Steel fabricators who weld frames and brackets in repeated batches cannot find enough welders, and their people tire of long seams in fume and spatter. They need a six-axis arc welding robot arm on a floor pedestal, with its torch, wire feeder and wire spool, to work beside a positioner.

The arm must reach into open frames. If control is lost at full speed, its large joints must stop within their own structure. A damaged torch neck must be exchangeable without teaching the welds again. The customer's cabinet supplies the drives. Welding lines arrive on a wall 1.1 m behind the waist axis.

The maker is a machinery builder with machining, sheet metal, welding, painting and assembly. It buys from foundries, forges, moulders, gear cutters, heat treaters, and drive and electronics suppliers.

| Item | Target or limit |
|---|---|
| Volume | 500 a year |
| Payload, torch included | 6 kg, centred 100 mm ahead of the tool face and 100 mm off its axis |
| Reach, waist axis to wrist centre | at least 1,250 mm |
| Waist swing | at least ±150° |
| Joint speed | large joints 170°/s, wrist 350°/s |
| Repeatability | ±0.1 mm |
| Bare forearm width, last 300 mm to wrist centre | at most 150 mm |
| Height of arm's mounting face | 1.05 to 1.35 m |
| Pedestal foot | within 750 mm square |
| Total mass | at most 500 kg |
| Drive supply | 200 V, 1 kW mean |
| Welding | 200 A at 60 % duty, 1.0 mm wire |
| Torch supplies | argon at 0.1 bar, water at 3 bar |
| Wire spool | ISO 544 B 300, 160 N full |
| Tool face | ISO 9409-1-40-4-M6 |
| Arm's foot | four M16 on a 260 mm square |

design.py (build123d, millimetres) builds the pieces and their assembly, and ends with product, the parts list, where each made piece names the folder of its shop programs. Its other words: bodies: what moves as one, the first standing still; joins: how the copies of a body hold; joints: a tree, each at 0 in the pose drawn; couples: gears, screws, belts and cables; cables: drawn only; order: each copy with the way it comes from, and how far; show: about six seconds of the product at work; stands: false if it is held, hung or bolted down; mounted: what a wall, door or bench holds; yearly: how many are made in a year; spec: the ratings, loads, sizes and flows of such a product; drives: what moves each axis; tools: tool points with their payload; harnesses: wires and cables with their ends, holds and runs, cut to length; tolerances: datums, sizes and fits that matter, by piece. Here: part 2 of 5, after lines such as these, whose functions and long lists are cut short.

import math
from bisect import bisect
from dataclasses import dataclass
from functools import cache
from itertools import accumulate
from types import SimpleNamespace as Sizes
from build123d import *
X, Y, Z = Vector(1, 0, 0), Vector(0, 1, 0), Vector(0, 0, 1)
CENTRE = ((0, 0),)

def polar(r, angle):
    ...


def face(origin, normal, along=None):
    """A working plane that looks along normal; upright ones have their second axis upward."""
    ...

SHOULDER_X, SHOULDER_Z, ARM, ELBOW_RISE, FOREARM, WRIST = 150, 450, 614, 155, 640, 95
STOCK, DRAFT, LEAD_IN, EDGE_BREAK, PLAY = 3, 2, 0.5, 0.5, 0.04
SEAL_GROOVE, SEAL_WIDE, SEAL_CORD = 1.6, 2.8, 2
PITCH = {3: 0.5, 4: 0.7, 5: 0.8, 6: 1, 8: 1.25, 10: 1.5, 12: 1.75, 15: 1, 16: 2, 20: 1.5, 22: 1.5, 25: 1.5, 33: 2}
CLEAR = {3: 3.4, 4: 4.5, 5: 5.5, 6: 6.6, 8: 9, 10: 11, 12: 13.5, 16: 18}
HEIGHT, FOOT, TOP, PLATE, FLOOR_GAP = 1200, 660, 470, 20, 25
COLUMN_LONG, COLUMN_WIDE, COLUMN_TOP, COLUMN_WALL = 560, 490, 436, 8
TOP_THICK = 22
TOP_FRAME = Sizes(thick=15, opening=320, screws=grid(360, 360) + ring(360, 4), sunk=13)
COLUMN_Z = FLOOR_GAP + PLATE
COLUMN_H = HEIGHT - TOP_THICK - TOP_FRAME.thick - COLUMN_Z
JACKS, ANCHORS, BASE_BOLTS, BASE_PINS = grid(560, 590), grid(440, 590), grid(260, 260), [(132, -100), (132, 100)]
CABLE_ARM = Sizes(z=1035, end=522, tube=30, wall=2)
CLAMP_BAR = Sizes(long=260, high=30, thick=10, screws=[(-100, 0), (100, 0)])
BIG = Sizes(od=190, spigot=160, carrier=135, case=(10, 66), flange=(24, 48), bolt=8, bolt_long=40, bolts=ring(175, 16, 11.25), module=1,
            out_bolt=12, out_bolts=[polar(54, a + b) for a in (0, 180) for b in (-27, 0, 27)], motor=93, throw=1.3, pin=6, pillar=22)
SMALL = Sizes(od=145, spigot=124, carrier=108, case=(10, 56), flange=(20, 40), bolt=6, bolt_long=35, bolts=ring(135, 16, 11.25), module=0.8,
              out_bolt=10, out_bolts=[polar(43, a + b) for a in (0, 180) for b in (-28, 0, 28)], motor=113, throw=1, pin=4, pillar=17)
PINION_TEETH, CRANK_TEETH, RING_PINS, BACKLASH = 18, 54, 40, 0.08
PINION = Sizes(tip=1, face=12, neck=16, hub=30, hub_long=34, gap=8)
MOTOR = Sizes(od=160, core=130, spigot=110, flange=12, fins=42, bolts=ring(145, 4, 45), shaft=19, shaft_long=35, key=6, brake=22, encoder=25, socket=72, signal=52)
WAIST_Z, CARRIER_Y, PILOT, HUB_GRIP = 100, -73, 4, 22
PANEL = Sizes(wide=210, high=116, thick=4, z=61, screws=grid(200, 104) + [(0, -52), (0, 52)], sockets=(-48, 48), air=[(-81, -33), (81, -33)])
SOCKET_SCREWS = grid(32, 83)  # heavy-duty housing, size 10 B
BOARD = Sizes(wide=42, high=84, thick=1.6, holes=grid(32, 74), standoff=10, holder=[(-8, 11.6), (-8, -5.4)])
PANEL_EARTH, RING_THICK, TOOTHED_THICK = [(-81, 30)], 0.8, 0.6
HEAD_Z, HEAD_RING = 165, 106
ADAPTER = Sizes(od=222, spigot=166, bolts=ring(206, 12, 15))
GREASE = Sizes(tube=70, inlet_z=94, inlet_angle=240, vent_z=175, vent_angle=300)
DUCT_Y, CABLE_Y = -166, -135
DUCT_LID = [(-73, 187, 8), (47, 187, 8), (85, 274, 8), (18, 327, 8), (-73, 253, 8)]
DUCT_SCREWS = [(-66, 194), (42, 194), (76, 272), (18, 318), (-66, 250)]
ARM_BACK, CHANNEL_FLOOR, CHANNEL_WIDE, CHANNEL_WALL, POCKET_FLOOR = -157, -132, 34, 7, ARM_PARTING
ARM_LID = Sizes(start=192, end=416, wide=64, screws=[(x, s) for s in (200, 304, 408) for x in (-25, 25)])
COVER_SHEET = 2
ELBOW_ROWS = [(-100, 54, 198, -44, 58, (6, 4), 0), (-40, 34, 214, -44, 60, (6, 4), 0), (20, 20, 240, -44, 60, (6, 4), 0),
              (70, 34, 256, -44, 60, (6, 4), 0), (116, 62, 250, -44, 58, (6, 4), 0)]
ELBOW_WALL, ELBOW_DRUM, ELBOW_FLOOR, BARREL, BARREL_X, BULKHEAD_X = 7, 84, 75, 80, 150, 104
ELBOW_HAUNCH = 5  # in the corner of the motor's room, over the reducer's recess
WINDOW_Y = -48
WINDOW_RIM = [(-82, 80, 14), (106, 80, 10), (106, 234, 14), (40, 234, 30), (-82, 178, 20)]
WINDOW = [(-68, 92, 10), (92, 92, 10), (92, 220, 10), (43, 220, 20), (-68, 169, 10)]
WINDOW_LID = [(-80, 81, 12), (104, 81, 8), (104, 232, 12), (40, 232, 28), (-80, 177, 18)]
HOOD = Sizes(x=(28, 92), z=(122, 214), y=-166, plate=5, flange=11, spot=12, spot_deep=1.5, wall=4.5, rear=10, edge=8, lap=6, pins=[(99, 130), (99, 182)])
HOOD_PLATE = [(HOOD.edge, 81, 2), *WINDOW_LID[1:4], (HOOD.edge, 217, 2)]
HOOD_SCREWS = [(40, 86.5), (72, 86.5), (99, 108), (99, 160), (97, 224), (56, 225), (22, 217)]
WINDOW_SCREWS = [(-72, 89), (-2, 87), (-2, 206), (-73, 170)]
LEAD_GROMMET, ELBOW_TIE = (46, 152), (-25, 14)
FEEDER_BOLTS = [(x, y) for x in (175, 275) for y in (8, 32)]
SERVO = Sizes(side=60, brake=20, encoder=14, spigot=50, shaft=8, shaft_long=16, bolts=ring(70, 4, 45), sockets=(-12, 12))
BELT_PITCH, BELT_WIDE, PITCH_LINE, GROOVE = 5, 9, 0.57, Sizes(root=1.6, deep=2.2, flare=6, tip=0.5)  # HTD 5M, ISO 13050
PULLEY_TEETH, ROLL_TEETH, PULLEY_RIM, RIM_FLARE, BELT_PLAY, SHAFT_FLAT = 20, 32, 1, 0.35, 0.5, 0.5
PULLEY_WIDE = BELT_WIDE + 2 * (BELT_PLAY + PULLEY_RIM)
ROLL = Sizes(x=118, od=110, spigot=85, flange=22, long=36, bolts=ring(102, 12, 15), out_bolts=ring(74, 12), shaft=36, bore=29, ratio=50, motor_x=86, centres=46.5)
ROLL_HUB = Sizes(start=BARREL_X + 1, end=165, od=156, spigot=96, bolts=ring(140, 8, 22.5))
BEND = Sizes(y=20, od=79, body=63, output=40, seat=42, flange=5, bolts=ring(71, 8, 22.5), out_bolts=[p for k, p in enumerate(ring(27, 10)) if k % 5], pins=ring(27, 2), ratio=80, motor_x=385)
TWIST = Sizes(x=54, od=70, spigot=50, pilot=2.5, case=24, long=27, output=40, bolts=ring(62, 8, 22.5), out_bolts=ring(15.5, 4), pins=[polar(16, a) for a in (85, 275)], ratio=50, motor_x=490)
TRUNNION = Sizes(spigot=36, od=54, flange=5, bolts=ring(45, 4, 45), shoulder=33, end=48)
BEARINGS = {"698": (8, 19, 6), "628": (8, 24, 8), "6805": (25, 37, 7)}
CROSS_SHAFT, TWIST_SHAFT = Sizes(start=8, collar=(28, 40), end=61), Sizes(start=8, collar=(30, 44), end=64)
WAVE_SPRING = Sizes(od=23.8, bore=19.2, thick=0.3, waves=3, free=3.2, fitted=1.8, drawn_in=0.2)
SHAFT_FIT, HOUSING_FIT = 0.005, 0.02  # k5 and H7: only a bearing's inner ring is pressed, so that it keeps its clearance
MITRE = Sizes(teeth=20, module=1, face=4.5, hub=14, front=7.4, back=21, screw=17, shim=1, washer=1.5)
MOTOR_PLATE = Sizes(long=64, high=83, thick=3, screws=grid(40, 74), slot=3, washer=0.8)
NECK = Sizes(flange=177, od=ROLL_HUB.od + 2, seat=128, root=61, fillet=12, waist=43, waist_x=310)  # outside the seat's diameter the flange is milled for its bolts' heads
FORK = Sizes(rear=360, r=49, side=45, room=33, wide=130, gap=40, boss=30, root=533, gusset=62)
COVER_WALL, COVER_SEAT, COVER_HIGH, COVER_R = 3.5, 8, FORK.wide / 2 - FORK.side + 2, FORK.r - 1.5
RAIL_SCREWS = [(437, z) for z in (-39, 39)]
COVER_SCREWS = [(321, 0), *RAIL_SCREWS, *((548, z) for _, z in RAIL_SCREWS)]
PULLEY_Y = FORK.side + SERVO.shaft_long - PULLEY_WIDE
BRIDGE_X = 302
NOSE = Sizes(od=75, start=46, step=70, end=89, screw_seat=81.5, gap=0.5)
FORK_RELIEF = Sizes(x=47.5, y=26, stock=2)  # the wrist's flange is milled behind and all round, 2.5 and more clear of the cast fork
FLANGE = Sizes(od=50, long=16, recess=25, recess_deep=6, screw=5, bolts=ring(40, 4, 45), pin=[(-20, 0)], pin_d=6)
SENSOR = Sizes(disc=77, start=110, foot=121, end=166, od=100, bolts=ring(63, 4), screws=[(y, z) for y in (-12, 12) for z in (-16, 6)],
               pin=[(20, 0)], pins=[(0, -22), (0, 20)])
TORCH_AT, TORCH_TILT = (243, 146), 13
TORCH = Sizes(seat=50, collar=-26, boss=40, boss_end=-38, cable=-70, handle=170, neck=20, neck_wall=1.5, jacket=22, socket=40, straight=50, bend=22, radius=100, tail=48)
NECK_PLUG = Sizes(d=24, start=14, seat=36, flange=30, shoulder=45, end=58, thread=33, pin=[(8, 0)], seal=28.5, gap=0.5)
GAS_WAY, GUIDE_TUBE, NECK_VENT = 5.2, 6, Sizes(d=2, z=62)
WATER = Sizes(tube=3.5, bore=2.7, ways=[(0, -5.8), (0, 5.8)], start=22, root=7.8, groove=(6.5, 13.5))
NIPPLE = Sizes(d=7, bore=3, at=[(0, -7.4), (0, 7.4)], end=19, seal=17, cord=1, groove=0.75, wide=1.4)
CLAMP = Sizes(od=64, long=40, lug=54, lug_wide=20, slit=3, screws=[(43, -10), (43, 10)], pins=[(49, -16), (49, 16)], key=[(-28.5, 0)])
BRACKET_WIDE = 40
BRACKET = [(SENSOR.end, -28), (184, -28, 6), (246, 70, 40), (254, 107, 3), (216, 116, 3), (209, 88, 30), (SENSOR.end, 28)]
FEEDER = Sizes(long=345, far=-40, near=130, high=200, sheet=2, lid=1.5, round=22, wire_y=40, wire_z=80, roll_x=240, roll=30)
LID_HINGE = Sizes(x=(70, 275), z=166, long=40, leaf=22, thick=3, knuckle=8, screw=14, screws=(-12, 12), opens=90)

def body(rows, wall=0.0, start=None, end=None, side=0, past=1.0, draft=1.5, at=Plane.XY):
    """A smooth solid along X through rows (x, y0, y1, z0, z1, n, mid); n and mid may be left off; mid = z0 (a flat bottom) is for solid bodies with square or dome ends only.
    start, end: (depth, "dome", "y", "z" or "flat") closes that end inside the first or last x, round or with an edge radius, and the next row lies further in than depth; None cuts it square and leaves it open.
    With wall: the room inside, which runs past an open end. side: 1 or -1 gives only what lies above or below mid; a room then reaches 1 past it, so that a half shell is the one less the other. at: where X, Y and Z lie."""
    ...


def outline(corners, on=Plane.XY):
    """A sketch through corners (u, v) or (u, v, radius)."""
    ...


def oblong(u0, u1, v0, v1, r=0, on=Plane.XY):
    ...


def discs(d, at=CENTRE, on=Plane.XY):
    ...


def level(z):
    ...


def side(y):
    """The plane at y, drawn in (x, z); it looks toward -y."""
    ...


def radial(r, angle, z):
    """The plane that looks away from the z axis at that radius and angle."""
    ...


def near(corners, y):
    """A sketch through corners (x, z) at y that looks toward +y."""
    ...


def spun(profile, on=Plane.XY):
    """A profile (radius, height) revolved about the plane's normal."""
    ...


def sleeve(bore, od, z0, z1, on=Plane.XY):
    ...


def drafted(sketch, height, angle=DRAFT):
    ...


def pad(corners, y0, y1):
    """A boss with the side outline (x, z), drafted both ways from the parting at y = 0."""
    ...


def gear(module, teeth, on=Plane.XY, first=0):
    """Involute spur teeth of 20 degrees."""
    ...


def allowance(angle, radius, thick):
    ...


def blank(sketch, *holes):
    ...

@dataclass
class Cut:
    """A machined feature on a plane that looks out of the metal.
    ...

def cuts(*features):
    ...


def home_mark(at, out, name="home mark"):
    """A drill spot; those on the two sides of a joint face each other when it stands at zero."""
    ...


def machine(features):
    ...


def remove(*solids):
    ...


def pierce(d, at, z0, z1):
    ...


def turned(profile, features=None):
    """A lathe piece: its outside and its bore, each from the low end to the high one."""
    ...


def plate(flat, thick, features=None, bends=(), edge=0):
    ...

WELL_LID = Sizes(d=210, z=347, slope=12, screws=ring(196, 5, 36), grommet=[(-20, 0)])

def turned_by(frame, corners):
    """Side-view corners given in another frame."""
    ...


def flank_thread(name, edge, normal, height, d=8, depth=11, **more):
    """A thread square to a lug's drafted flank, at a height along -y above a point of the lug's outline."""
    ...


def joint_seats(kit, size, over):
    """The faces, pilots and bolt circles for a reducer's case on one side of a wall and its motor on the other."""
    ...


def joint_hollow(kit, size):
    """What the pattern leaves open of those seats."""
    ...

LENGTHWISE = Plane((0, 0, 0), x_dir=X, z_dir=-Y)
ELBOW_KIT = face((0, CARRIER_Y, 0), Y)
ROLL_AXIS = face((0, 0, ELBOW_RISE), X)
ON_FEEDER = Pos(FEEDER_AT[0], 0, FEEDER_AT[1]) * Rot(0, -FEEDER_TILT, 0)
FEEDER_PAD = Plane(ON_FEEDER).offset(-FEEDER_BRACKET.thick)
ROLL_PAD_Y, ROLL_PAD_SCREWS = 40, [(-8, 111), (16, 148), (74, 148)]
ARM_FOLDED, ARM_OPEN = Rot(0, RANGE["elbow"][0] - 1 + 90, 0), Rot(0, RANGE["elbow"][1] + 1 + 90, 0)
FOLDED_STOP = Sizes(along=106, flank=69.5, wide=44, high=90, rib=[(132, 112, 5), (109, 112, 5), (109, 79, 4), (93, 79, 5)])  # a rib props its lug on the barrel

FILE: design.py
ELBOW_CUTS = cuts(
    *joint_seats(ELBOW_KIT, SMALL, 21),
    Cut("bore", "grommet seat", face((LEAD_GROMMET[0], 58, LEAD_GROMMET[1]), Y), 36, over=3),
    Cut("drill", "grommet hole", face((LEAD_GROMMET[0], 58, LEAD_GROMMET[1]), Y), 25, 8, through=True),
    Cut("pocket", "cover face", side(WINDOW_Y), 20, over=14, size=(-90, 107, 79.8, 240)),
    Cut("tap", "cover screws", side(WINDOW_Y), 4, 14.5, WINDOW_SCREWS, through=True),
    Cut("tap", "hood screws", side(WINDOW_Y), 5, 12, HOOD_SCREWS),
    Cut("ream", "hood pins", side(WINDOW_Y), 6, 10, HOOD.pins),
    Cut("pocket", "motor pad", side(ROLL_PAD_Y), 20, over=2, size=(-42, 90, 94, 130)),
    Cut("bore", "motor bosses", side(ROLL_PAD_Y), 26, 0, ROLL_PAD_SCREWS[1:], over=2),
    Cut("tap", "bracket screws", side(ROLL_PAD_Y), 6, 11, ROLL_PAD_SCREWS),
    Cut("bore", "tie seat", face((ELBOW_TIE[0], ELBOW_TIE[1], ELBOW_RISE), -Y), 26, over=2),
    Cut("tap", "tie mount", face((ELBOW_TIE[0], ELBOW_TIE[1], ELBOW_RISE), -Y, Z), 4, 9),
    Cut("face", "barrel face", ROLL_AXIS.offset(BARREL_X), over=STOCK + 2, size=(-84, 84, -84, 84)),
    Cut("bore", "roll recess", ROLL_AXIS.offset(BARREL_X), ROLL.od + 8, BARREL_X - ROLL.x, cored=ROLL.spigot - 14),
    Cut("seat", "roll pilot", ROLL_AXIS.offset(ROLL.x), ROLL.spigot, ROLL.x - BULKHEAD_X + 1, cored=ROLL.spigot - 14),
    Cut("tap", "roll bolts", ROLL_AXIS.offset(ROLL.x), 4, 9.2, ROLL.bolts),
    Cut("face", "feeder pad", FEEDER_PAD, over=STOCK + 2, size=(150, 305, -32, 50)),
    Cut("tap", "feeder bolts", FEEDER_PAD, 6, 12, FEEDER_BOLTS))
ELBOW_JIG = cuts(
    flank_thread("buffer", ARM_FOLDED * Pos(FOLDED_STOP.along, 0, FOLDED_STOP.flank), -Plane(ARM_FOLDED).z_dir, FOLDED_STOP.high - 15, depth=12),
    Cut("tap", "grease vent", face((0, 0, -ELBOW_DRUM - 2), -Z), 6, 10),
    Cut("drill", "grease way", face((0, 0, -ELBOW_DRUM - 2), -Z), 5, 37, through=True),
    home_mark((1 - ELBOW_DRUM, -26, 0), -X, "elbow mark"), home_mark((BARREL_X - 5, 0, ELBOW_RISE - BARREL), -Z, "roll mark"))


def elbow_body(wall=0):
    return body([(x, z0, z1, -y1, -y0, n, mid) for x, z0, z1, y0, y1, n, mid in ELBOW_ROWS], wall, start=(34, "dome"), end=(18, "flat"), at=LENGTHWISE)


@cache
def elbow_skin():
    with BuildPart() as skin:
        add(elbow_body())
        case, motor = SMALL.flange[1] - STOCK, SMALL.motor + STOCK
        add(spun([(0, case), (ELBOW_DRUM - 1.5, case, 4), (ELBOW_DRUM, -CARRIER_Y), (ELBOW_DRUM - 1.5, motor), (0, motor)], ELBOW_KIT))
        add(spun([(0, 102), (46, 102), (BARREL - 3, 113, 4), (BARREL - 3, 130), (BARREL, 134), (BARREL, BARREL_X + STOCK), (0, BARREL_X + STOCK)], ROLL_AXIS))
        add(drafted(outline(WINDOW_RIM, side(0)), STOCK - WINDOW_Y, 1.5))
        add(pad(turned_by(ON_FEEDER, [(156, -4, 5), (298, -4, 5), (298, -46, 5), (156, -46, 5)]), -24, 44))
        seat = turned_by(ARM_FOLDED, [(FOLDED_STOP.along + way * FOLDED_STOP.wide / 2, FOLDED_STOP.flank, 5) for way in (-1, 1)])
        add(drafted(outline(seat + FOLDED_STOP.rib, side(0)), FOLDED_STOP.high))
        add(spun([(0, -8), (11, -8), (9, 0), (0, 0)], ELBOW_JIG["grease vent"].on))
        remove(joint_hollow(ELBOW_KIT, SMALL))
    return skin.part


@cache
def elbow_room():
    with BuildPart() as room:
        add(elbow_body(ELBOW_WALL))
        split(bisect_by=level(ELBOW_FLOOR))
        split(bisect_by=face((BULKHEAD_X, 0, 0), -X))
        extrude(oblong(150, 305, -60, 60, on=FEEDER_PAD.offset(-19)), 30, mode=Mode.SUBTRACT)
        extrude(discs(MOTOR.od + 24, on=side(33)), -30, mode=Mode.SUBTRACT)
        seat, h = SMALL.flange[1], ELBOW_HAUNCH
        remove(spun([(0, seat - h), (ELBOW_FLOOR + 2 * h, seat - h), (ELBOW_FLOOR - h, seat + 2 * h), (0, seat + 2 * h)], ELBOW_KIT))
        extrude(discs(14, HOOD_SCREWS + HOOD.pins, side(-32)), 20, mode=Mode.SUBTRACT)
        extrude(outline(WINDOW, side(-20)), -WINDOW_Y + STOCK + 1 - 20)
        add(spun([(0, 90), (39, 90), (39, ROLL.x + STOCK), (55, ROLL.x + STOCK), (56, BARREL_X + 6), (0, BARREL_X + 6)], ROLL_AXIS))
        extrude(oblong(-20, 84, 98, 126, 8, side(ROLL_PAD_Y - 2)), -30, mode=Mode.SUBTRACT)
        extrude(discs(16, ROLL_PAD_SCREWS[1:], side(ROLL_PAD_Y - 2)), -30, mode=Mode.SUBTRACT)
        extrude(discs(16, [(ELBOW_TIE[0], ELBOW_RISE)], side(ELBOW_TIE[1] - 2)), -50, mode=Mode.SUBTRACT)
    return room.part


def make_elbow_housing():
    with BuildPart() as housing:
        add(elbow_skin())
        remove(elbow_room())
        machine(ELBOW_CUTS | ELBOW_JIG)
    return housing.part


HOOD_GLAND = face((sum(HOOD.x) / 2, CABLE_Y, HOOD.z[0] + 5), -Z)
HOOD_STOP = Sizes(along=140, flank=-68.5, wide=36, high=50)  # boss for the buffer at the elbow's upper limit
HOOD_CUTS = cuts(
    Cut("face", "joint face", face((0, WINDOW_Y, 0), Y), over=2, size=(-112, 0, 72, 240)),
    Cut("pocket", "rebate for the lid", face((0, WINDOW_Y, 0), Y), 12, COVER_SHEET + 0.1, size=(-HOOD.edge - HOOD.lap, 4, 70, 232)),
    Cut("drill", "screw holes", face((0, WINDOW_Y, 0), Y), CLEAR[5], HOOD.flange, [(-x, z) for x, z in HOOD_SCREWS], through=True),
    Cut("ream", "pin holes", face((0, WINDOW_Y, 0), Y), 6, HOOD.flange, [(-x, z) for x, z in HOOD.pins], through=True),
    Cut("bore", "gland seat", HOOD_GLAND, 37, over=4),
    Cut("tap", "gland", HOOD_GLAND, 25, 11, through=True),
    Cut("drill", "spot faces", side(WINDOW_Y - HOOD.flange + HOOD.spot_deep), HOOD.spot, 0, HOOD_SCREWS, over=HOOD.spot_deep + 1, point=180))
HOOD_JIG = cuts(flank_thread("buffer", ARM_OPEN * Pos(HOOD_STOP.along, WINDOW_Y, HOOD_STOP.flank), Plane(ARM_OPEN).z_dir, HOOD_STOP.high - 18, depth=23, through=True))


@cache
def hood_skin():
    with BuildPart() as skin:
        add(drafted(outline(HOOD_PLATE, side(WINDOW_Y + 2)), HOOD.flange + 2))
        # The lower arm's boss passes over the thin corner
        remove(drafted(near([(0, 70), (28, 70), (28, 112, 8), (0, 112)], WINDOW_Y - HOOD.flange - 1), HOOD.flange + 1 - HOOD.plate))
        hood = drafted(oblong(*HOOD.x, *HOOD.z, 15, side(WINDOW_Y)), WINDOW_Y - HOOD.y)
        add(hood.fillet(9, hood.edges().group_by(Axis.Y)[0]))
        fillet(skin.faces().filter_by(lambda f: f.inner_wires())[0].inner_wires()[0].edges(), 2)
        low, high, flank = HOOD_STOP.along - HOOD_STOP.wide / 2, HOOD_STOP.along + HOOD_STOP.wide / 2, HOOD_STOP.flank
        add(drafted(outline(turned_by(ARM_OPEN, [(low, flank, 3), (high, flank, 3), (high, flank - 24, 3), (low, flank - 12, 3)]), side(WINDOW_Y)), HOOD_STOP.high))
    return skin.part


def hood_room():
    (x0, x1), (z0, z1), wall = HOOD.x, HOOD.z, HOOD.wall
    room = drafted(oblong(x0 + HOOD.rear, x1 - wall, z0 + 9, z1 - wall, 11, side(WINDOW_Y + 3)), WINDOW_Y + 3 - HOOD.y - wall)
    return room.fillet(5, room.edges().group_by(Axis.Y)[0])


def make_elbow_cover():
    with BuildPart() as cover:
        add(hood_skin())
        remove(hood_room())
        machine(HOOD_CUTS | HOOD_JIG)
    return cover.part


# ================================================================ forearm
ALONG = face((0, 0, 0), X)


def cheek(way, motor_x):
    name, on, axis = "bend" if way > 0 else "twist", face((0, way * FORK.side, 0), Y * way, X), face((FOREARM, way * BEND.seat, 0), Y * way)
    return [Cut("pocket", f"{name} side", on, 20, over=STOCK, size=(FORK.rear - FORK.r - 4, FOREARM + FORK.r + 4, -53, 53)),
            Cut("bore", f"{name} recess", axis, BEND.od + 1, over=FORK.side - BEND.seat),
            Cut("seat", f"{name} pilot", axis, BEND.body, BEND.seat - FORK.boss + 1),
            Cut("tap", f"{name} bolts", axis, 4, BEND.seat - FORK.boss, BEND.bolts, through=True),
            Cut("tap", f"{name} plate screws", on, 4, 8, [(motor_x + u, v) for u, v in MOTOR_PLATE.screws]),
            Cut("tap", f"{name} cover screws", on, 4, 9, [p for p in COVER_SCREWS if p not in RAIL_SCREWS]),
            Cut("tap", f"{name} cover screws in the rails", on, 4, FORK.side - FORK.room, RAIL_SCREWS, through=True)]


FOREARM_CUTS = cuts(
    *cheek(1, BEND.motor_x), *cheek(-1, TWIST.motor_x),
    Cut("face", "flange face", face((ROLL_HUB.end, 0, 0), -X), over=STOCK + 2, size=(-82, 82, -82, 82)),
    Cut("seat", "hub pilot", face((ROLL_HUB.end, 0, 0), -X), ROLL_HUB.spigot, 5, cored=80),
    Cut("drill", "flange bolts", face((ROLL_HUB.end, 0, 0), -X), CLEAR[6], NECK.flange - ROLL_HUB.end + 0.5, ROLL_HUB.bolts, through=True),
    Cut("drill", "grommet hole", face((BRIDGE_X, 0, 0), -X), 20, 6, through=True))
FOREARM_JIG = cuts(home_mark((FOREARM, -FORK.boss - 4, 44), Z))


def fork_outline(r):
    return [(FORK.rear - r, -r, r), (FOREARM + r, -r, r), (FOREARM + r, r, r), (FORK.rear - r, r, r)]


@cache
def forearm_skin():
    with BuildPart() as skin:
        r, front = NECK.od / 2, NECK.flange + STOCK
        add(spun([(0, ROLL_HUB.end - STOCK), (r, ROLL_HUB.end - STOCK), (r, front, 2), (NECK.root, front, NECK.fillet), (NECK.waist, NECK.waist_x), (NECK.waist - 5, 350), (0, 350)], ALONG))
        add(pad(fork_outline(FORK.r), -FORK.side - STOCK, FORK.side + STOCK))
    return skin.part


@cache
def forearm_rooms():
    with BuildPart() as room:
        extrude(oblong(320, FORK.root - 7, -42, 42, 6, side(FORK.room)), 2 * FORK.room)
        extrude(outline(fork_outline(42.5), side(40)), 80, mode=Mode.INTERSECT)
        extrude(oblong(340, FORK.root - 10, -32, 32, 5, side(FORK.side + STOCK + 1)), 2 * (FORK.side + STOCK + 1))
        add(spun([(0, ROLL_HUB.end - 6), (44, ROLL_HUB.end - 6), (44, 178), (52, 192), (NECK.waist - 7, NECK.waist_x), (31, 345), (0, 345)], ALONG))
        # Bridge for the grommet that grips the harness
        extrude(oblong(BRIDGE_X, BRIDGE_X + 6, -17, 17, 1, side(60)), 120, mode=Mode.SUBTRACT)
    with BuildPart() as gap:
        extrude(oblong(FORK.root, FOREARM + 60, -FORK.gap, FORK.gap, 6, level(-55)), 110)
        for y in (-FORK.boss, FORK.gap + 1):
            deep = FORK.gap + 1 - FORK.boss
            extrude(discs(88, [(FOREARM, 0)], side(y)), deep, mode=Mode.SUBTRACT)
            extrude(outline([(FOREARM - 37, 0), (FORK.root - 1, FORK.gusset), (FORK.root - 1, -FORK.gusset)], side(y)), deep, mode=Mode.SUBTRACT)
        extrude(discs(BEND.body - 2 * STOCK, [(FOREARM, 0)], side(0)), FORK.side + STOCK + 1, both=True)
    return room.part, gap.part


def make_forearm():
    with BuildPart() as forearm:
        add(forearm_skin())
        remove(*forearm_rooms(), sleeve(NECK.seat, NECK.od + 2, NECK.flange, NECK.flange + NECK.fillet, ALONG))
        machine(FOREARM_CUTS | FOREARM_JIG)
    return forearm.part


COVER_CUTS = cuts(
    Cut("face", "joint face", face((0, -FORK.side, 0), Y, X), over=2, size=(FORK.rear - 56, FOREARM + 56, -56, 56)),
    Cut("bore", "room for the pulleys", face((0, -PULLEY_Y - PULLEY_WIDE - 1.5, 0), Y, X), 42, 0, [(x, 0) for x in (BEND.motor_x, TWIST.motor_x, FOREARM)], over=2),
    Cut("bore", "head seats", side(-FORK.side - COVER_SEAT), 8, 0, COVER_SCREWS, over=12),
    Cut("drill", "screw holes", side(-FORK.side - COVER_SEAT), CLEAR[4], COVER_SEAT, COVER_SCREWS, through=True))


def cover_room():
    high, r = COVER_HIGH, COVER_R
    with BuildPart() as room:
        extrude(outline(fork_outline(r - COVER_WALL), side(3 - FORK.side)), high + 1 - COVER_WALL, taper=DRAFT)
        fillet(room.edges().group_by(Axis.Y)[0], 17 - COVER_WALL)
        for x, z in COVER_SCREWS:
            remove(spun([(0, -4), (6.5, -4), (7.5, high), (0, high)], face((x, -FORK.side, z), -Y)))
    return room.part


def cover_skin():
    with BuildPart() as skin:
        extrude(outline(fork_outline(COVER_R), side(2 - FORK.side)), COVER_HIGH, taper=DRAFT)
        fillet(skin.edges().group_by(Axis.Y)[0], 17)
    return skin.part


def make_side_cover():
    with BuildPart() as cover:
        add(cover_skin())
        remove(cover_room())
        machine(COVER_CUTS)
    return cover.part


# ================================================================ wrist body
WRIST_FRONT = ALONG.offset(TWIST.x)
WRIST_CUTS = cuts(
    Cut("pocket", "trunnion face", side(-BEND.y), 20, over=4, size=(-42, 32, -42, 42)),
    Cut("pocket", "far relief for the fork", side(-FORK_RELIEF.y), 20, over=14, size=(20, FORK_RELIEF.x, -42, 42)),
    Cut("seat", "gear room", side(-BEND.y), TRUNNION.spigot, BEND.y + 15),
    Cut("tap", "trunnion screws", side(-BEND.y), 4, 9, TRUNNION.bolts),
    Cut("pocket", "reducer face", face((0, BEND.y + 2, 0), Y, X), 20, over=3, size=(-42, 33, -42, 42)),
    Cut("pocket", "near relief for the fork", face((0, FORK_RELIEF.y, 0), Y, X), 20, over=14, size=(20, FORK_RELIEF.x, -42, 42)),
    Cut("seat", "output pilot", face((0, BEND.y + 2, 0), Y), BEND.output, 2),
    Cut("drill", "output screws", face((0, BEND.y, 0), Y), CLEAR[4], 5, BEND.out_bolts, through=True),
    Cut("ream", "output pins", face((0, BEND.y, 0), Y), 4, 5, BEND.pins, through=True),
    Cut("face", "front", WRIST_FRONT, over=STOCK + 1, size=(-42, 42, -42, 42)),
    Cut("seat", "twist pilot", WRIST_FRONT, TWIST.spigot, TWIST.pilot),
    Cut("bore", "gear passage", WRIST_FRONT.offset(-TWIST.pilot), 22, 40),
    Cut("seat", "bearing seat", WRIST_FRONT.offset(-TWIST.pilot), BEARINGS["628"][1] + HOUSING_FIT, TWIST.x - TWIST.pilot - MITRE.back - MITRE.shim + WAVE_SPRING.fitted, cored=22),
    Cut("tap", "nose screws", WRIST_FRONT, 3, 10, TWIST.bolts, through=True))

# The mitre gears are greased from behind, and vented on top
WRIST_JIG = cuts(Cut("tap", "grease inlet", face((-33, 0, 0), -X), 6, 16, through=True),
                 Cut("tap", "grease vent", face((8, 0, 31.5), Z), 6, 18, over=1, through=True), home_mark((0, -15, 31.6), Z))


@cache
def wrist_skin():
    with BuildPart() as skin:
        add(pad([(-33, -35, 32), (NOSE.start + 3, -28), (NOSE.start + 3, 28), (-33, 35, 32)], -23, 24))
        r = NOSE.od / 2 + FORK_RELIEF.stock
        add(spun([(0, NOSE.start - 3), (20, NOSE.start - 3), (r, NOSE.start, 2), (r, TWIST.x + 5), (0, TWIST.x + 5)], ALONG))
        add(pad([(-60, -60), (TWIST.x + 3.5, -60), (TWIST.x + 3.5, 60), (-60, 60)], -60, 60), mode=Mode.INTERSECT)
        remove(spun([(0, 0), (TRUNNION.spigot / 2 - 3, 0, 4), (TRUNNION.spigot / 2 - 2, 24), (0, 24)], side(0)))
    return skin.part


def make_wrist_body():
    with BuildPart() as wrist:
        add(wrist_skin())
        remove(sleeve(NOSE.od, NOSE.od + 10, NOSE.start - 2, TWIST.x + 5, ALONG))
        machine(WRIST_CUTS | WRIST_JIG)
    return wrist.part


# ================================================================ turned pieces of the drives
def lathe(outside, bore=()):
    return Sizes(outside=list(outside), bore=list(bore))


def broken(points, edge=LEAD_IN, inside=False):
    """A profile with both end edges chamfered."""
    (r0, z0), (r1, z1), way = points[0], points[-1], 1 if inside else -1
    return [(r0 + way * edge, z0), (r0, z0 + edge), *points[1:-1], (r1, z1 - edge), (r1 + way * edge, z1)]


def steps(start, *stages):
    """A stepped profile from the height start through stages (diameter, to height); the small step onto a fit is a ramp."""
    heights = [start, *(z + LEAD_IN * (abs(d - following) < 1) for (d, z), (following, _) in zip(stages, stages[1:]))]
    return [p for (d, z), z0 in zip(stages, heights) for p in ((d / 2, z0), (d / 2, z))]


ADAPTER_TOP = HEAD_Z - WAIST_Z
WAIST_ADAPTER = lathe(broken(steps(BIG.flange[1], (ADAPTER.od, ADAPTER_TOP), (ADAPTER.spigot - 0.15, BIG.motor)), 1),
                      broken(steps(BIG.flange[1], (BIG.spigot, 60), (BIG.spigot - 16, BIG.case[1] + 2), (MOTOR.spigot, BIG.motor)), 1, True))
ADAPTER_CUTS = cuts(Cut("tap", "case bolts", face((0, 0, BIG.flange[1]), -Z), BIG.bolt, ADAPTER_TOP - BIG.flange[1], BIG.bolts, through=True),
                    Cut("drill", "head bolts", face((0, 0, BIG.flange[1]), -Z), CLEAR[8], ADAPTER_TOP - BIG.flange[1], ADAPTER.bolts, through=True),
                    Cut("tap", "motor bolts", level(BIG.motor), 8, 15, MOTOR.bolts))
GREASE_VENT = radial((ADAPTER.spigot - 0.15) / 2, GREASE.vent_angle, GREASE.vent_z - WAIST_Z)
ADAPTER_JIG = cuts(Cut("tap", "grease vent", GREASE_VENT, 6, 10), Cut("drill", "grease way", GREASE_VENT, 5, (ADAPTER.spigot - MOTOR.spigot) / 2 + 2, through=True))


def make_waist_adapter():
    return turned(WAIST_ADAPTER, ADAPTER_CUTS | ADAPTER_JIG)


def pinion_blank(size):
    top, teeth = size.motor - PINION.gap, PINION.tip + PINION.face
    tip, neck = size.module * (PINION_TEETH + 2), math.floor(size.module * (PINION_TEETH - 2.5))
    return lathe(steps(PINION.tip, (tip, teeth), (neck, teeth + PINION.neck), (20, top - PINION.hub_long), (PINION.hub, top)),
                 broken(steps(PINION.tip, (CLEAR[6], size.motor - MOTOR.shaft_long), (MOTOR.shaft, top)), inside=True)[1:])


KEYWAY_TO, KEYWAY_LONG = MOTOR.shaft / 2 + 2.8, 21  # DIN 6885, 6 x 6
KEY_RELIEF = Sizes(d=25.2, wide=4)  # the slotting tool runs out into it


def key_relief(size):
    end = size.motor - PINION.gap - KEYWAY_LONG
    return KEY_RELIEF.d, end - KEY_RELIEF.wide, end


def pinion(size):
    profile = pinion_blank(size)
    with BuildPart() as piece:
        add(turned(lathe(profile.outside, [(CLEAR[6] / 2, PINION.tip), *profile.bore[1:]])))
        pierce(PINION.hub, CENTRE, PINION.tip, PINION.tip + PINION.face)
        extrude(gear(size.module, PINION_TEETH, level(PINION.tip)), PINION.face, dir=Z)
        pierce(CLEAR[6], CENTRE, 0, 20)
        extrude(oblong(0, KEYWAY_TO, -MOTOR.key / 2, MOTOR.key / 2, on=level(size.motor - PINION.gap)), -KEYWAY_LONG, mode=Mode.SUBTRACT)
        remove(sleeve(0, *key_relief(size)))
    return piece.part


def make_main_pinion():
    return pinion(BIG)


def make_elbow_pinion():
    return pinion(SMALL)


def pulley_radius(teeth):
    return teeth * BELT_PITCH / (2 * math.pi) - PITCH_LINE


def pulley_blank(teeth, bore):
    r = pulley_radius(teeth)
    rim = round(2 * r + 4) / 2
    return lathe([(rim, 0), (rim, PULLEY_RIM - RIM_FLARE), (r, PULLEY_RIM), (r, PULLEY_WIDE)], [(bore / 2, 0), *broken(steps(0, (bore, PULLEY_WIDE)), 0.3, True)[2:]])


def pulley_jig(teeth, bore):
    """Each set screw lies in the floor of a groove, clear of the teeth; the first bears on the shaft's flat."""
    r = pulley_radius(teeth)
    return cuts(*(Cut("tap", f"set screw {k + 1}", radial(r, 90 * k, PULLEY_WIDE / 2), 3, r - bore / 2 + 1, through=True) for k in range(2)))


def groove_flank(teeth):
    """One side of the groove on the x axis: the root arc, a straight flared flank, and the tip arc that runs into the outside."""
    r, along, across = pulley_radius(teeth), Vector(polar(1, GROOVE.flare)), Vector(polar(1, GROOVE.flare + 90))
    root = X * (r - GROOVE.deep + GROOVE.root)
    aside = root.dot(across) + GROOVE.root + GROOVE.tip
    tip = across * aside + along * math.sqrt((r - GROOVE.tip) ** 2 - aside ** 2)
    return Sizes(root=root, low=root + across * GROOVE.root, high=tip - across * GROOVE.tip, tip=tip, crest=tip.normalized() * r)


def groove_outline(teeth):
    flank = groove_flank(teeth)
    with BuildSketch() as groove:
        with BuildLine():
            RadiusArc(flank.root - X * GROOVE.root, flank.low, GROOVE.root)
            Line(flank.low, flank.high)
            RadiusArc(flank.high, flank.crest, -GROOVE.tip)
            Polyline(flank.crest, flank.crest + X, X * (flank.crest.X + 1))
            mirror(about=Plane.XZ)
        make_face()
    return groove.face()


def pulley(teeth, bore):
    groove = groove_outline(teeth)
    with BuildPart() as piece:
        add(turned(pulley_blank(teeth, bore)))
        with BuildSketch(level(PULLEY_RIM)):
            with PolarLocations(0, teeth):
                add(groove)
        extrude(amount=PULLEY_WIDE, mode=Mode.SUBTRACT)
        machine(pulley_jig(teeth, bore))
    return piece.part


def make_pulley():
    return pulley(PULLEY_TEETH, SERVO.shaft)


def make_roll_pulley():
    return pulley(ROLL_TEETH, ROLL.shaft)


ROLL_OUT = ROLL.x + ROLL.long
# The guide keeps the harness off the wave generator; its collar is shut in between the hub and the reducer's output
GUIDE = Sizes(od=27, bore=23, start=ROLL.motor_x - 2, collar=40, seat=ROLL_OUT + 3, gap=0.3)
ROLL_HUB_BLANK = lathe(broken(steps(ROLL_HUB.start, (ROLL_HUB.od, ROLL_HUB.end), (ROLL_HUB.spigot - PLAY, ROLL_HUB.end + 4))),
                       broken([*steps(ROLL_HUB.start, (ROLL.spigot, ROLL_OUT), (GUIDE.collar + 1, GUIDE.seat)), (GUIDE.od / 2 + LEAD_IN, GUIDE.seat),
                               *steps(GUIDE.seat + LEAD_IN, (GUIDE.od, ROLL_HUB.end + 4))], inside=True))
ROLL_HUB_CUTS = cuts(Cut("drill", "output screws", level(ROLL_HUB.end + 4), CLEAR[4], ROLL_HUB.end + 4 - ROLL_OUT, ROLL.out_bolts, through=True),
                     Cut("tap", "forearm bolts", level(ROLL_HUB.end), 6, ROLL_HUB.end - ROLL_HUB.start, ROLL_HUB.bolts, through=True))
ROLL_HUB_JIG = cuts(home_mark((0, -ROLL_HUB.od / 2, ROLL_HUB.start + 5), -Y))
CABLE_GUIDE = lathe(broken(steps(GUIDE.start, (GUIDE.od - 0.6, ROLL_OUT + GUIDE.gap), (GUIDE.collar, GUIDE.seat), (GUIDE.od + 0.08, ROLL_HUB.end + 7)), 0.3),
                    broken(steps(GUIDE.start, (GUIDE.bore, ROLL_HUB.end + 7)), inside=True))


def make_roll_hub():
    return turned(ROLL_HUB_BLANK, ROLL_HUB_CUTS | ROLL_HUB_JIG)


def make_cable_guide():
    return turned(CABLE_GUIDE)


TRUNNION_BLANK = lathe(broken(steps(BEND.y - 3, (TRUNNION.spigot - PLAY, BEND.y), (TRUNNION.od, BEND.y + TRUNNION.flange), (28, TRUNNION.shoulder), (BEARINGS["6805"][0] + SHAFT_FIT, TRUNNION.end))),
                       broken(steps(BEND.y - 3, (BEARINGS["698"][1] + HOUSING_FIT, TRUNNION.end - 2), (17, TRUNNION.end)), inside=True))
TRUNNION_CUTS = cuts(Cut("drill", "screws", level(BEND.y + TRUNNION.flange), CLEAR[4], TRUNNION.flange, TRUNNION.bolts, through=True))
# The bend reducer locates the wrist; the bearing on this side floats in its cap
BEARING_CAP = lathe(broken(steps(TRUNNION.shoulder - 1, (BEND.body - PLAY, BEND.seat), (BEND.od, BEND.seat + BEND.flange))),
                    broken(steps(TRUNNION.shoulder - 1, (BEARINGS["6805"][1] + HOUSING_FIT, TRUNNION.shoulder + 8), (33, BEND.seat + BEND.flange)), inside=True))
CAP_CUTS = cuts(Cut("drill", "screws", level(BEND.seat + BEND.flange), CLEAR[4], BEND.flange, BEND.bolts, through=True))


def make_trunnion():
    return turned(TRUNNION_BLANK, TRUNNION_CUTS)


def make_bearing_cap():
    return turned(BEARING_CAP, CAP_CUTS)


def shaft_blank(size):
    slip, seat = SERVO.shaft - 0.02, SERVO.shaft + SHAFT_FIT
    return lathe(broken(steps(size.start, (slip, MITRE.back), (seat, size.collar[0]), (10, size.collar[1]), (seat, size.collar[1] + 8), (slip, size.end))))


def shaft_jig(size):
    return cuts(Cut("tap", "end screw", face((0, 0, size.start), -Z), 4, 8), *[Cut("tap", "generator screw", level(size.end), 4, 8)] * (size is TWIST_SHAFT))


def shaft_cuts(size):
    flat = face((SERVO.shaft / 2 - SHAFT_FLAT, 0, 0), X, Z)
    return cuts(Cut("pocket", "flat for the gear", flat, 6, over=SHAFT_FLAT, size=(size.start - 4, MITRE.back, -6, 6)),
                Cut("pocket", "flat for the drive", flat, 6, over=SHAFT_FLAT, size=(size.collar[1] + 9, size.end + 4, -6, 6)))


def make_cross_shaft():
    return turned(shaft_blank(CROSS_SHAFT), shaft_cuts(CROSS_SHAFT) | shaft_jig(CROSS_SHAFT))


def make_twist_shaft():
    return turned(shaft_blank(TWIST_SHAFT), shaft_cuts(TWIST_SHAFT) | shaft_jig(TWIST_SHAFT))


TWIST_OUT = TWIST.x + TWIST.long
# The nose's skirt stands off the wrist body, so that its screws clamp the reducer's case
NOSE_SKIRT, NOSE_R = TWIST.x + NOSE.gap, NOSE.od / 2
WRIST_NOSE = lathe([(NOSE_R - LEAD_IN, NOSE_SKIRT), (NOSE_R, NOSE_SKIRT + LEAD_IN), (NOSE_R, NOSE.step), (NOSE_R - 0.8, NOSE.step + 0.8), (NOSE_R - 0.8, NOSE.end - 2), (NOSE_R - 2.8, NOSE.end)],
                   broken(steps(NOSE_SKIRT, (TWIST.od + 0.2, TWIST.x + TWIST.case), (FLANGE.od + 1, NOSE.end)), inside=True))
NOSE_JIG, FLANGE_JIG = cuts(home_mark((0, NOSE_R - 0.8, NOSE.end - 5), Y)), cuts(home_mark((0, FLANGE.od / 2, WRIST - 3), Y))
NOSE_CUTS = cuts(Cut("bore", "head seats", level(NOSE.end), 6.2, NOSE.end - NOSE.screw_seat, TWIST.bolts),
                 Cut("drill", "screws", level(NOSE.screw_seat), CLEAR[3], NOSE.screw_seat - TWIST.x - TWIST.case, TWIST.bolts, through=True))
FLANGE_SEAT = WRIST - FLANGE.recess_deep - FLANGE.screw
TOOL_FLANGE = lathe(broken(steps(WRIST - FLANGE.long, (FLANGE.od, WRIST))),
                    broken(steps(WRIST - FLANGE.long, (TWIST.output, TWIST_OUT), (6, FLANGE_SEAT), (FLANGE.recess, WRIST)), inside=True))
# The tool's threads are usable over 9; they are tapped right through
FLANGE_CUTS = cuts(Cut("tap", "tool bolts", level(WRIST), 6, WRIST - TWIST_OUT + 2, FLANGE.bolts, through=True),
                   Cut("ream", "pin hole", level(WRIST), FLANGE.pin_d, 6, FLANGE.pin),
                   Cut("drill", "output screws", level(FLANGE_SEAT), CLEAR[FLANGE.screw], FLANGE_SEAT - TWIST_OUT, TWIST.out_bolts, through=True),
                   Cut("ream", "output pins", face((0, 0, TWIST_OUT), -Z), 4, 6.5, TWIST.pins))


def make_wrist_nose():
    return turned(WRIST_NOSE, NOSE_CUTS | NOSE_JIG)


def make_tool_flange():
    return turned(TOOL_FLANGE, FLANGE_CUTS | FLANGE_JIG)


# ================================================================ sheet pieces of the arm
def slots(width, travel, at, upright=False):
    u, v = (width / 2, (width + travel) / 2) if upright else ((width + travel) / 2, width / 2)
    return [oblong(x - u, x + u, y - v, y + v, width / 2) for x, y in at]


def centred(long, wide, r=0, on=Plane.XY):
    return oblong(-long / 2, long / 2, -wide / 2, wide / 2, r, on)


def moved(points, u, v):
    return [(x + u, y + v) for x, y in points]


def motor_plate_flat():
    """The slots tension the belt"""
    return blank(centred(MOTOR_PLATE.long, MOTOR_PLATE.high, 4), *discs(SERVO.spigot + 0.3), *discs(CLEAR[4], SERVO.bolts), *slots(CLEAR[4], MOTOR_PLATE.slot, MOTOR_PLATE.screws))


def make_motor_plate():
    return plate(motor_plate_flat(), MOTOR_PLATE.thick)


# The roll motor's bracket lies on the motor's face, and its foot runs back along the housing wall
ROLL_MOTOR_Z = ELBOW_RISE - ROLL.centres
ROLL_KNEE = ROLL_PAD_Y - 2 * MOTOR_PLATE.thick + allowance(90, 3, 3) / 2
ROLL_BRACKET_BENDS = [((-ROLL_KNEE, -11), (-ROLL_KNEE, 49), 90, 3)]


def roll_bracket_flat():
    foot = lambda x: -ROLL_KNEE - allowance(90, 3, 3) / 2 - (ROLL.motor_x - 3 - x)
    # The notch in the foot passes the elbow motor's leads
    notch = [(foot(LEAD_GROMMET[0] + u), v, r) for u, v, r in ((19, 49, 3), (19, 24, 10), (-19, 24, 10), (-19, 49, 3))]
    edge = [(31, -31, 3), (31, 31, 3), (-18, 31, 3), (-18, 49, 3), *notch, (foot(6), 49, 3), (foot(6), 14, 6), (foot(-18), 14, 3), (foot(-18), -11, 3), (-31, -11, 1.5), (-31, -31, 3)]
    return blank(outline(edge), *discs(SERVO.spigot + 0.3), *discs(CLEAR[4], SERVO.bolts),
                 *slots(CLEAR[6], 3, [(foot(x), z - ROLL_MOTOR_Z) for x, z in ROLL_PAD_SCREWS], True))


def make_roll_motor_bracket():
    return plate(roll_bracket_flat(), MOTOR_PLATE.thick, bends=ROLL_BRACKET_BENDS)


PANEL_JIG = cuts(Cut("tap", "socket screws", level(PANEL.thick), 4, PANEL.thick, [p for u in PANEL.sockets for p in moved(SOCKET_SCREWS, u, 0)], through=True),
                 Cut("tap", "standoffs", level(PANEL.thick), 3, PANEL.thick, BOARD.holes, through=True),
                 Cut("tap", "earth stud", level(PANEL.thick), 5, PANEL.thick, PANEL_EARTH, through=True))


def connector_plate_flat():
    return blank(centred(PANEL.wide, PANEL.high, 4), *discs(CLEAR[4], PANEL.screws), *discs(16.4, PANEL.air),
                 *(oblong(u - 17.5, u + 17.5, -32.5, 32.5, 2) for u in PANEL.sockets))


def make_connector_plate():
    return plate(connector_plate_flat(), PANEL.thick, PANEL_JIG)


def duct_cover_flat():
    return blank(outline(DUCT_LID), *discs(CLEAR[4], DUCT_SCREWS))


def make_duct_cover():
    return plate(duct_cover_flat(), COVER_SHEET)


def well_lid_flat():
    return blank(*discs(WELL_LID.d), *discs(CLEAR[4], WELL_LID.screws), *discs(25, WELL_LID.grommet))


def make_well_lid():
    return plate(well_lid_flat(), COVER_SHEET)


def window_lid_flat():
    edge = HOOD.edge + HOOD.lap - 0.5
    return blank(outline([WINDOW_LID[0], (edge, 81, 2), (edge, 219.5, 2), WINDOW_LID[-1]]), *discs(CLEAR[4], WINDOW_SCREWS))


def make_window_lid():
    return plate(window_lid_flat(), COVER_SHEET)


def arm_cover_flat():
    w, a, b, n = ARM_LID.wide / 2, ARM_LID.start - 14, ARM_LID.end + 14, CHANNEL_WIDE / 2
    edge = [(-w, a, 5), (-n, a, 3), (-n, a + 24, n), (n, a + 24, n), (n, a, 3), (w, a, 5), (w, b, 5), (n, b, 3), (n, b - 24, n), (-n, b - 24, n), (-n, b, 3), (-w, b, 5)]
    return blank(outline(edge), *discs(CLEAR[4], ARM_LID.screws))


def make_arm_cover():
    return plate(arm_cover_flat(), COVER_SHEET)


def make_battery_board():
    return plate(blank(centred(BOARD.wide, BOARD.high), *discs(3.2, BOARD.holes + BOARD.holder)), BOARD.thick)


# ================================================================ pedestal
FOOT_JIG = cuts(Cut("tap", "levelling screws", level(PLATE), 16, PLATE, JACKS, through=True))
TOP_JIG = cuts(Cut("tap", "base bolts", level(TOP_THICK), 16, TOP_THICK, BASE_BOLTS, through=True),
               Cut("ream", "locating pins", level(TOP_THICK), 12, TOP_THICK, [(-x, y) for x, y in BASE_PINS], through=True))
TOP_CUTS = cuts(Cut("counterbore", "head seats", level(TOP_THICK), 20, TOP_FRAME.sunk, TOP_FRAME.screws),
                Cut("drill", "frame screws", level(TOP_THICK), CLEAR[12], TOP_THICK, TOP_FRAME.screws, over=STOCK, through=True))
TOP_FRAME_JIG = cuts(Cut("tap", "plate screws", level(TOP_FRAME.thick), 12, TOP_FRAME.thick, TOP_FRAME.screws, through=True))
LEAN_X, LEAN_Y = (math.atan((size - COLUMN_TOP) / 2 / COLUMN_H) for size in (COLUMN_LONG, COLUMN_WIDE))


def foot_plate_flat():
    # The middle hole vents the column
    return blank(centred(FOOT, FOOT, 4), *discs(20, ANCHORS), *discs(200))


def make_foot_plate():
    return plate(foot_plate_flat(), PLATE, FOOT_JIG, edge=EDGE_BREAK)


def top_plate_flat():
    h, ear = TOP / 2, (-186, -142)
    return outline([(-h, -h, 4), (ear[0], -h, 4), (ear[0], -h - 26, 22), (ear[1], -h - 26, 22), (ear[1], -h, 4), (h, -h, 4), (h, h, 4), (-h, h, 4)])


def make_top_plate():
    return plate(top_plate_flat(), TOP_THICK, TOP_CUTS | TOP_JIG, edge=EDGE_BREAK)


def top_frame_flat():
    return blank(centred(COLUMN_TOP, COLUMN_TOP, 2), centred(TOP_FRAME.opening, TOP_FRAME.opening, 20))


def make_top_frame():
    return plate(top_frame_flat(), TOP_FRAME.thick, TOP_FRAME_JIG)


def column_flat(foot, top, lean):
    high = (COLUMN_H - COLUMN_WALL * math.sin(lean)) / math.cos(lean)
    return outline([(-foot / 2, 0), (foot / 2, 0), (top / 2, high), (-top / 2, high)])


def column_side_flat():
    return column_flat(COLUMN_LONG, COLUMN_TOP, LEAN_Y)


def column_end_flat():
    return column_flat(COLUMN_WIDE - 2 * COLUMN_WALL - 0.1, COLUMN_TOP - 2 * COLUMN_WALL - 0.1, LEAN_X)


def make_column_side():
    """The long edges of its outer face are the column's corners."""
    with BuildPart() as wall:
        extrude(column_side_flat(), COLUMN_WALL, dir=Z)
        chamfer(wall.edges().group_by(Axis.Z)[-1].sort_by(SortBy.LENGTH)[-2:], EDGE_BREAK)
    return wall.part


def make_column_end():
    return plate(column_end_flat(), COLUMN_WALL)


CABLE_ARM_X = COLUMN_LONG / 2 - (CABLE_ARM.z - COLUMN_Z) * math.tan(LEAN_X) + 0.02


def make_cable_arm():
    with BuildPart() as arm:
        with BuildSketch(Plane.YZ.offset(-5)):
            RectangleRounded(CABLE_ARM.tube, CABLE_ARM.tube, 2 * CABLE_ARM.wall)
            RectangleRounded(CABLE_ARM.tube - 2 * CABLE_ARM.wall, CABLE_ARM.tube - 2 * CABLE_ARM.wall, CABLE_ARM.wall, mode=Mode.SUBTRACT)
        extrude(amount=CABLE_ARM.end - CABLE_ARM_X + 5)
        split(bisect_by=Plane((0, 0, 0), z_dir=(math.cos(LEAN_X), 0, math.sin(LEAN_X))))
    return arm.part


CROSS_BAR_JIG = cuts(Cut("tap", "clamp screws", level(CLAMP_BAR.thick), 8, CLAMP_BAR.thick, CLAMP_BAR.screws, through=True))


def cross_bar_flat():
    return centred(CLAMP_BAR.long, CLAMP_BAR.high, 3)


def clamp_bar_flat():
    return blank(cross_bar_flat(), *discs(CLEAR[8], CLAMP_BAR.screws))


def make_cross_bar():
    return plate(cross_bar_flat(), CLAMP_BAR.thick, CROSS_BAR_JIG)


def make_clamp_bar():
    return plate(clamp_bar_flat(), CLAMP_BAR.thick)


# ================================================================ torch
INSULATING_DISC = lathe(broken(steps(WRIST - 5, (SENSOR.disc, SENSOR.start)), 1), broken(steps(WRIST - 5, (FLANGE.od + 0.1, WRIST), (20, SENSOR.start)), inside=True))
DISC_CUTS = cuts(Cut("bore", "head seats", level(SENSOR.start), 12.6, 10, FLANGE.bolts),
                 Cut("drill", "flange bolts", level(SENSOR.start - 10), CLEAR[6], SENSOR.start - 10 - WRIST, FLANGE.bolts, through=True),
                 Cut("ream", "pin hole", level(SENSOR.start), FLANGE.pin_d, SENSOR.start - WRIST, FLANGE.pin, through=True),
                 Cut("ream", "sensor pin", level(SENSOR.start), FLANGE.pin_d, 8, SENSOR.pin),
                 Cut("tap", "sensor bolts", level(SENSOR.start), 6, SENSOR.start - WRIST + 5, SENSOR.bolts, through=True))
DISC_JIG = cuts(home_mark((0, SENSOR.disc / 2, WRIST - 1), Y))


def make_insulating_disc():
    return turned(INSULATING_DISC, DISC_CUTS | DISC_JIG)


ON_TORCH = Pos(TORCH_AT[0], 0, TORCH_AT[1]) * Rot(0, 90 + TORCH_TILT, 0)
LUG_FACE = face((TORCH_AT[0], -CLAMP.lug_wide / 2, TORCH_AT[1]), Y, Plane(ON_TORCH).x_dir)
BRACKET_CUTS = cuts(Cut("pocket", "rebate for the clamp", LUG_FACE, 16, over=(BRACKET_WIDE + CLAMP.lug_wide) / 2, size=(24, CLAMP.lug + 0.5, -36, 36)),
                    Cut("tap", "clamp screws", LUG_FACE, 6, (BRACKET_WIDE - CLAMP.lug_wide) / 2, CLAMP.screws, through=True),
                    Cut("ream", "clamp pins", LUG_FACE, 4, 6, CLAMP.pins),
                    Cut("pocket", "hollow in the far side", face((210, -BRACKET_WIDE / 2, 54), -Y, (2, 0, 3)), 16, BRACKET_WIDE - 6, size=(-33, 33, -14, 14)),
                    Cut("bore", "head seats", ALONG.offset(SENSOR.end + 16), 11.5, 0, SENSOR.screws, over=28),
                    Cut("drill", "sensor screws", ALONG.offset(SENSOR.end + 16), CLEAR[6], 16, SENSOR.screws, through=True),
                    Cut("ream", "sensor pins", face((SENSOR.end, 0, 0), -X), 4, 6, SENSOR.pins))


def make_torch_bracket():
    with BuildPart() as bracket:
        extrude(outline(BRACKET, side(BRACKET_WIDE / 2)), BRACKET_WIDE)
        machine(BRACKET_CUTS)
    return bracket.part


CLAMP_BACK = face((0, 0, -CLAMP.long / 2), -Z)
CLAMP_CUTS = cuts(Cut("seat", "torch seat", level(CLAMP.long / 2), TORCH.seat, CLAMP.long + 0.5),
                  Cut("ream", "key pin", CLAMP_BACK, 4, 7, CLAMP.key),
                  Cut("ream", "pins", side(-CLAMP.lug_wide / 2), 4, CLAMP.lug_wide, CLAMP.pins, through=True),
                  Cut("drill", "clamp screws", side(-CLAMP.lug_wide / 2), CLEAR[6], CLAMP.lug_wide, CLAMP.screws, through=True))


def clamp_outline():
    with BuildSketch() as sketch:
        Circle(CLAMP.od / 2)
        Rectangle(CLAMP.lug, CLAMP.lug_wide, align=(Align.MIN, Align.CENTER))
        fillet(sketch.vertices().filter_by_position(Axis.X, 25, 31), 9)
        fillet(sketch.vertices().group_by(Axis.X)[-1], 1)
    return sketch.face()


def make_torch_clamp():
    with BuildPart() as clamp:
        extrude(clamp_outline(), CLAMP.long / 2, both=True)
        extrude(oblong(0, CLAMP.lug + 1, -CLAMP.slit / 2, CLAMP.slit / 2), CLAMP.long, both=True, mode=Mode.SUBTRACT)
        machine(CLAMP_CUTS)
    return clamp.part


# Current runs from the cable's end through the body's flange, neck, neck head and tip holder to the tip; gas flows round the liner, in its guide tube
# Water goes through one tube in the neck to the jacketed groove in the neck head, which carries tip holder and nozzle, and back through the other
TORCH_HANDLE = lathe([(20.5, -TORCH.handle), (30, TORCH.collar - 16), (30, TORCH.collar)], steps(-TORCH.handle, (36, TORCH.boss_end - 1), (TORCH.boss + 0.1, TORCH.collar)))
HANDLE_SCREWS = [radial(30, angle, (TORCH.collar + TORCH.boss_end) / 2) for angle in (210, 330)]
HANDLE_JIG = cuts(Cut("drill", "sensor lead", radial(30, -55, -45), 6, 14, through=True),
                  *(Cut("drill", f"screw {k + 1}", on, CLEAR[4], 11, through=True) for k, on in enumerate(HANDLE_SCREWS)))
PLUG_GROOVE = (NECK_PLUG.d - 2 * SEAL_GROOVE, NECK_PLUG.seal - SEAL_WIDE / 2, NECK_PLUG.seal + SEAL_WIDE / 2)
TORCH_BODY = lathe(broken(steps(NECK_PLUG.start, (NECK_PLUG.d - PLAY, PLUG_GROOVE[1]), PLUG_GROOVE[::2], (NECK_PLUG.d - PLAY, NECK_PLUG.seat),
                                (NECK_PLUG.flange, NECK_PLUG.shoulder), (NECK_PLUG.d, NECK_PLUG.end))),
                   steps(NECK_PLUG.start, (GUIDE_TUBE + 0.1, TORCH.socket), (TORCH.neck + 0.1, NECK_PLUG.end)))
PLUG_FACE = face((0, 0, NECK_PLUG.start), -Z)
BODY_CUTS = cuts(Cut("seat", "nipple sockets", PLUG_FACE, NIPPLE.d, WATER.start - NECK_PLUG.start, NIPPLE.at),
                 Cut("drill", "water ways", face((0, 0, WATER.start), -Z), WATER.tube + 0.1, TORCH.socket - WATER.start, WATER.ways, through=True),
                 Cut("ream", "key pin", PLUG_FACE, 4, 7, NECK_PLUG.pin))
NUT_START = CLAMP.long / 2 + 0.5
NECK_SLEEVE = lathe([(23, NUT_START), (23, 36), (16.5, 60)], steps(NUT_START, (NECK_PLUG.thread - PITCH[NECK_PLUG.thread], NECK_PLUG.shoulder), (NECK_PLUG.d + 0.5, 60)))
SLEEVE_JIG = cuts(Cut("tap", "union thread", face((0, 0, NUT_START), -Z), NECK_PLUG.thread, 17),
                  *(Cut("drill", f"spanner hole {k + 1}", radial(23, 90 * k, 29), 5, 3) for k in range(4)))
NECK_BORE = TORCH.neck - 2 * TORCH.neck_wall
NOZZLE = Sizes(od=27, spigot=-6, jacket=2, collar=18, start=24, holder_thread=10, holder_long=13, relief=4, inner_thread=15, outer_thread=22, thread_end=44, tip_seat=62, end=102)
NECK_HEAD = lathe(broken(steps(NOZZLE.spigot, (NECK_BORE - 0.1, 0), (TORCH.neck, NOZZLE.jacket), (NECK_BORE - 0.1, WATER.groove[0]), (WATER.root, WATER.groove[1]),
                               (NECK_BORE - 0.1, NOZZLE.collar), (NOZZLE.inner_thread, NOZZLE.thread_end)), 0.3), steps(NOZZLE.spigot, (GAS_WAY, NOZZLE.thread_end)))
HEAD_BACK = face((0, 0, NOZZLE.spigot), -Z)
NECK_HEAD_JIG = cuts(Cut("drill", "water ways", HEAD_BACK, WATER.tube + 0.1, WATER.groove[0] - NOZZLE.spigot + 1, WATER.ways, through=True),
                     Cut("drill", "guide tube socket", HEAD_BACK, GUIDE_TUBE + 0.1, -NOZZLE.spigot),
                     Cut("drill", "thread relief", level(NOZZLE.thread_end), NOZZLE.holder_thread + 0.2, NOZZLE.relief),
                     Cut("tap", "holder thread", level(NOZZLE.thread_end), NOZZLE.holder_thread, NOZZLE.holder_long + NOZZLE.relief))
HOLDER_START = NOZZLE.thread_end - NOZZLE.holder_long
TIP_HOLDER = lathe(broken(steps(HOLDER_START, (NOZZLE.holder_thread, NOZZLE.thread_end), (13, NOZZLE.tip_seat))), steps(HOLDER_START, (5, NOZZLE.tip_seat)))
HOLDER_FLATS = cuts(*(Cut("pocket", f"spanner flat {k + 1}", level(NOZZLE.tip_seat), 6, 7, size=(*x, -9, 9)) for k, x in enumerate(((5.5, 14), (-14, -5.5)))))
HOLDER_JIG = cuts(*(Cut("drill", f"gas hole {k + 1}", radial(6.5, 90 * k, NOZZLE.thread_end + 4), 2.5, 5, through=True) for k in range(4)),
                  Cut("tap", "tip thread", level(NOZZLE.tip_seat), 6, 9, through=True))
NOZZLE_INSULATOR = lathe(broken(steps(-4, (NOZZLE.od, NOZZLE.start), (NOZZLE.outer_thread, NOZZLE.thread_end))),
                         steps(-4, (TORCH.jacket + 0.4, 1), (TORCH.neck + 0.2, NOZZLE.collar), (NOZZLE.inner_thread + 0.2, NOZZLE.collar + NOZZLE.relief),
                               (NOZZLE.inner_thread - PITCH[NOZZLE.inner_thread], NOZZLE.thread_end)))
INSULATOR_JIG = cuts(Cut("tap", "head thread", level(NOZZLE.thread_end), NOZZLE.inner_thread, NOZZLE.thread_end - NOZZLE.collar - NOZZLE.relief, through=True))
GAS_NOZZLE = lathe([(NOZZLE.od / 2, NOZZLE.start), (NOZZLE.od / 2, 62), (9.5, NOZZLE.end)], [(11.2, NOZZLE.start), (11.2, NOZZLE.start + 3), (10.25, NOZZLE.start + 4), (10.25, 58), (8, 78), (8, NOZZLE.end)])
NOZZLE_JIG = cuts(Cut("tap", "thread", face((0, 0, NOZZLE.start), -Z), NOZZLE.outer_thread, NOZZLE.thread_end - NOZZLE.start + 3))
NECK_KNEE = TORCH.socket + TORCH.straight
ON_NOZZLE = Pos(TORCH.radius, 0, NECK_KNEE) * Rot(0, TORCH.bend, 0) * Pos(-TORCH.radius, 0, TORCH.tail)


def make_torch_handle():
    return turned(TORCH_HANDLE, HANDLE_JIG)


def make_torch_body():
    return turned(TORCH_BODY, BODY_CUTS)


def make_neck_sleeve():
    return turned(NECK_SLEEVE, SLEEVE_JIG)


def swan_neck(start, od, bore):
    with BuildPart() as neck:
        with BuildLine(Plane.XZ) as path:
            straight = Line((0, start), (0, NECK_KNEE))
            bend = JernArc(straight @ 1, straight % 1, TORCH.radius, -TORCH.bend)
            Line(bend @ 1, bend @ 1 + (bend % 1) * TORCH.tail)
        with BuildSketch(level(start)):
            Circle(od / 2)
            Circle(bore / 2, mode=Mode.SUBTRACT)
        sweep(path=path.line)
    return neck.part


def make_torch_neck():
    """It holds neither gas nor water; the vent lets the air out in brazing, and a leak show"""
    with BuildPart() as neck:
        add(swan_neck(TORCH.socket, TORCH.neck, NECK_BORE))
        extrude(discs(NECK_VENT.d, on=face((0, 0, NECK_VENT.z), X)), TORCH.neck, mode=Mode.SUBTRACT)
    return neck.part


def make_guide_tube():
    return swan_neck(NECK_PLUG.start, GUIDE_TUBE, GAS_WAY)


def make_water_tube():
    return swan_neck(WATER.start, WATER.tube, WATER.bore)


def make_water_jacket():
    return turned(lathe(steps(NOZZLE.jacket, (TORCH.neck, NOZZLE.collar)), steps(NOZZLE.jacket, (NECK_BORE, NOZZLE.collar))))


def make_neck_head():
    return turned(NECK_HEAD, NECK_HEAD_JIG)


def make_neck_jacket():
    return swan_neck(NECK_PLUG.end, TORCH.jacket, TORCH.neck)

def make_tip_holder():
    return turned(TIP_HOLDER, HOLDER_FLATS | HOLDER_JIG)


def make_nozzle_insulator():
    return turned(NOZZLE_INSULATOR, INSULATOR_JIG)


def make_gas_nozzle():
    return turned(GAS_NOZZLE, NOZZLE_JIG)


# ================================================================ wire feeder and spool post
FLOOR_EDGE = FEEDER.near - FEEDER.round - 6


def hinge_screws(way):
    """Along and up the far side: those of the lid's leaves (1), or the case's (-1)."""
    return [(x + u, LID_HINGE.z + way * LID_HINGE.screw) for x in LID_HINGE.x for u in LID_HINGE.screws]


def feeder_case_bends():
    t, half = FEEDER.sheet, allowance(90, FEEDER.sheet, FEEDER.sheet) / 2
    x0, x1, y0, y1 = 2 * t, FEEDER.long - 2 * t, FEEDER.far + 2 * t, FLOOR_EDGE
    return [((x1 - t, y0 - half), (x0 + t, y0 - half), 90, t), ((x0 - half, y0 + t), (x0 - half, y1), 90, t), ((x1 + half, y1), (x1 + half, y0 + t), 90, t)]
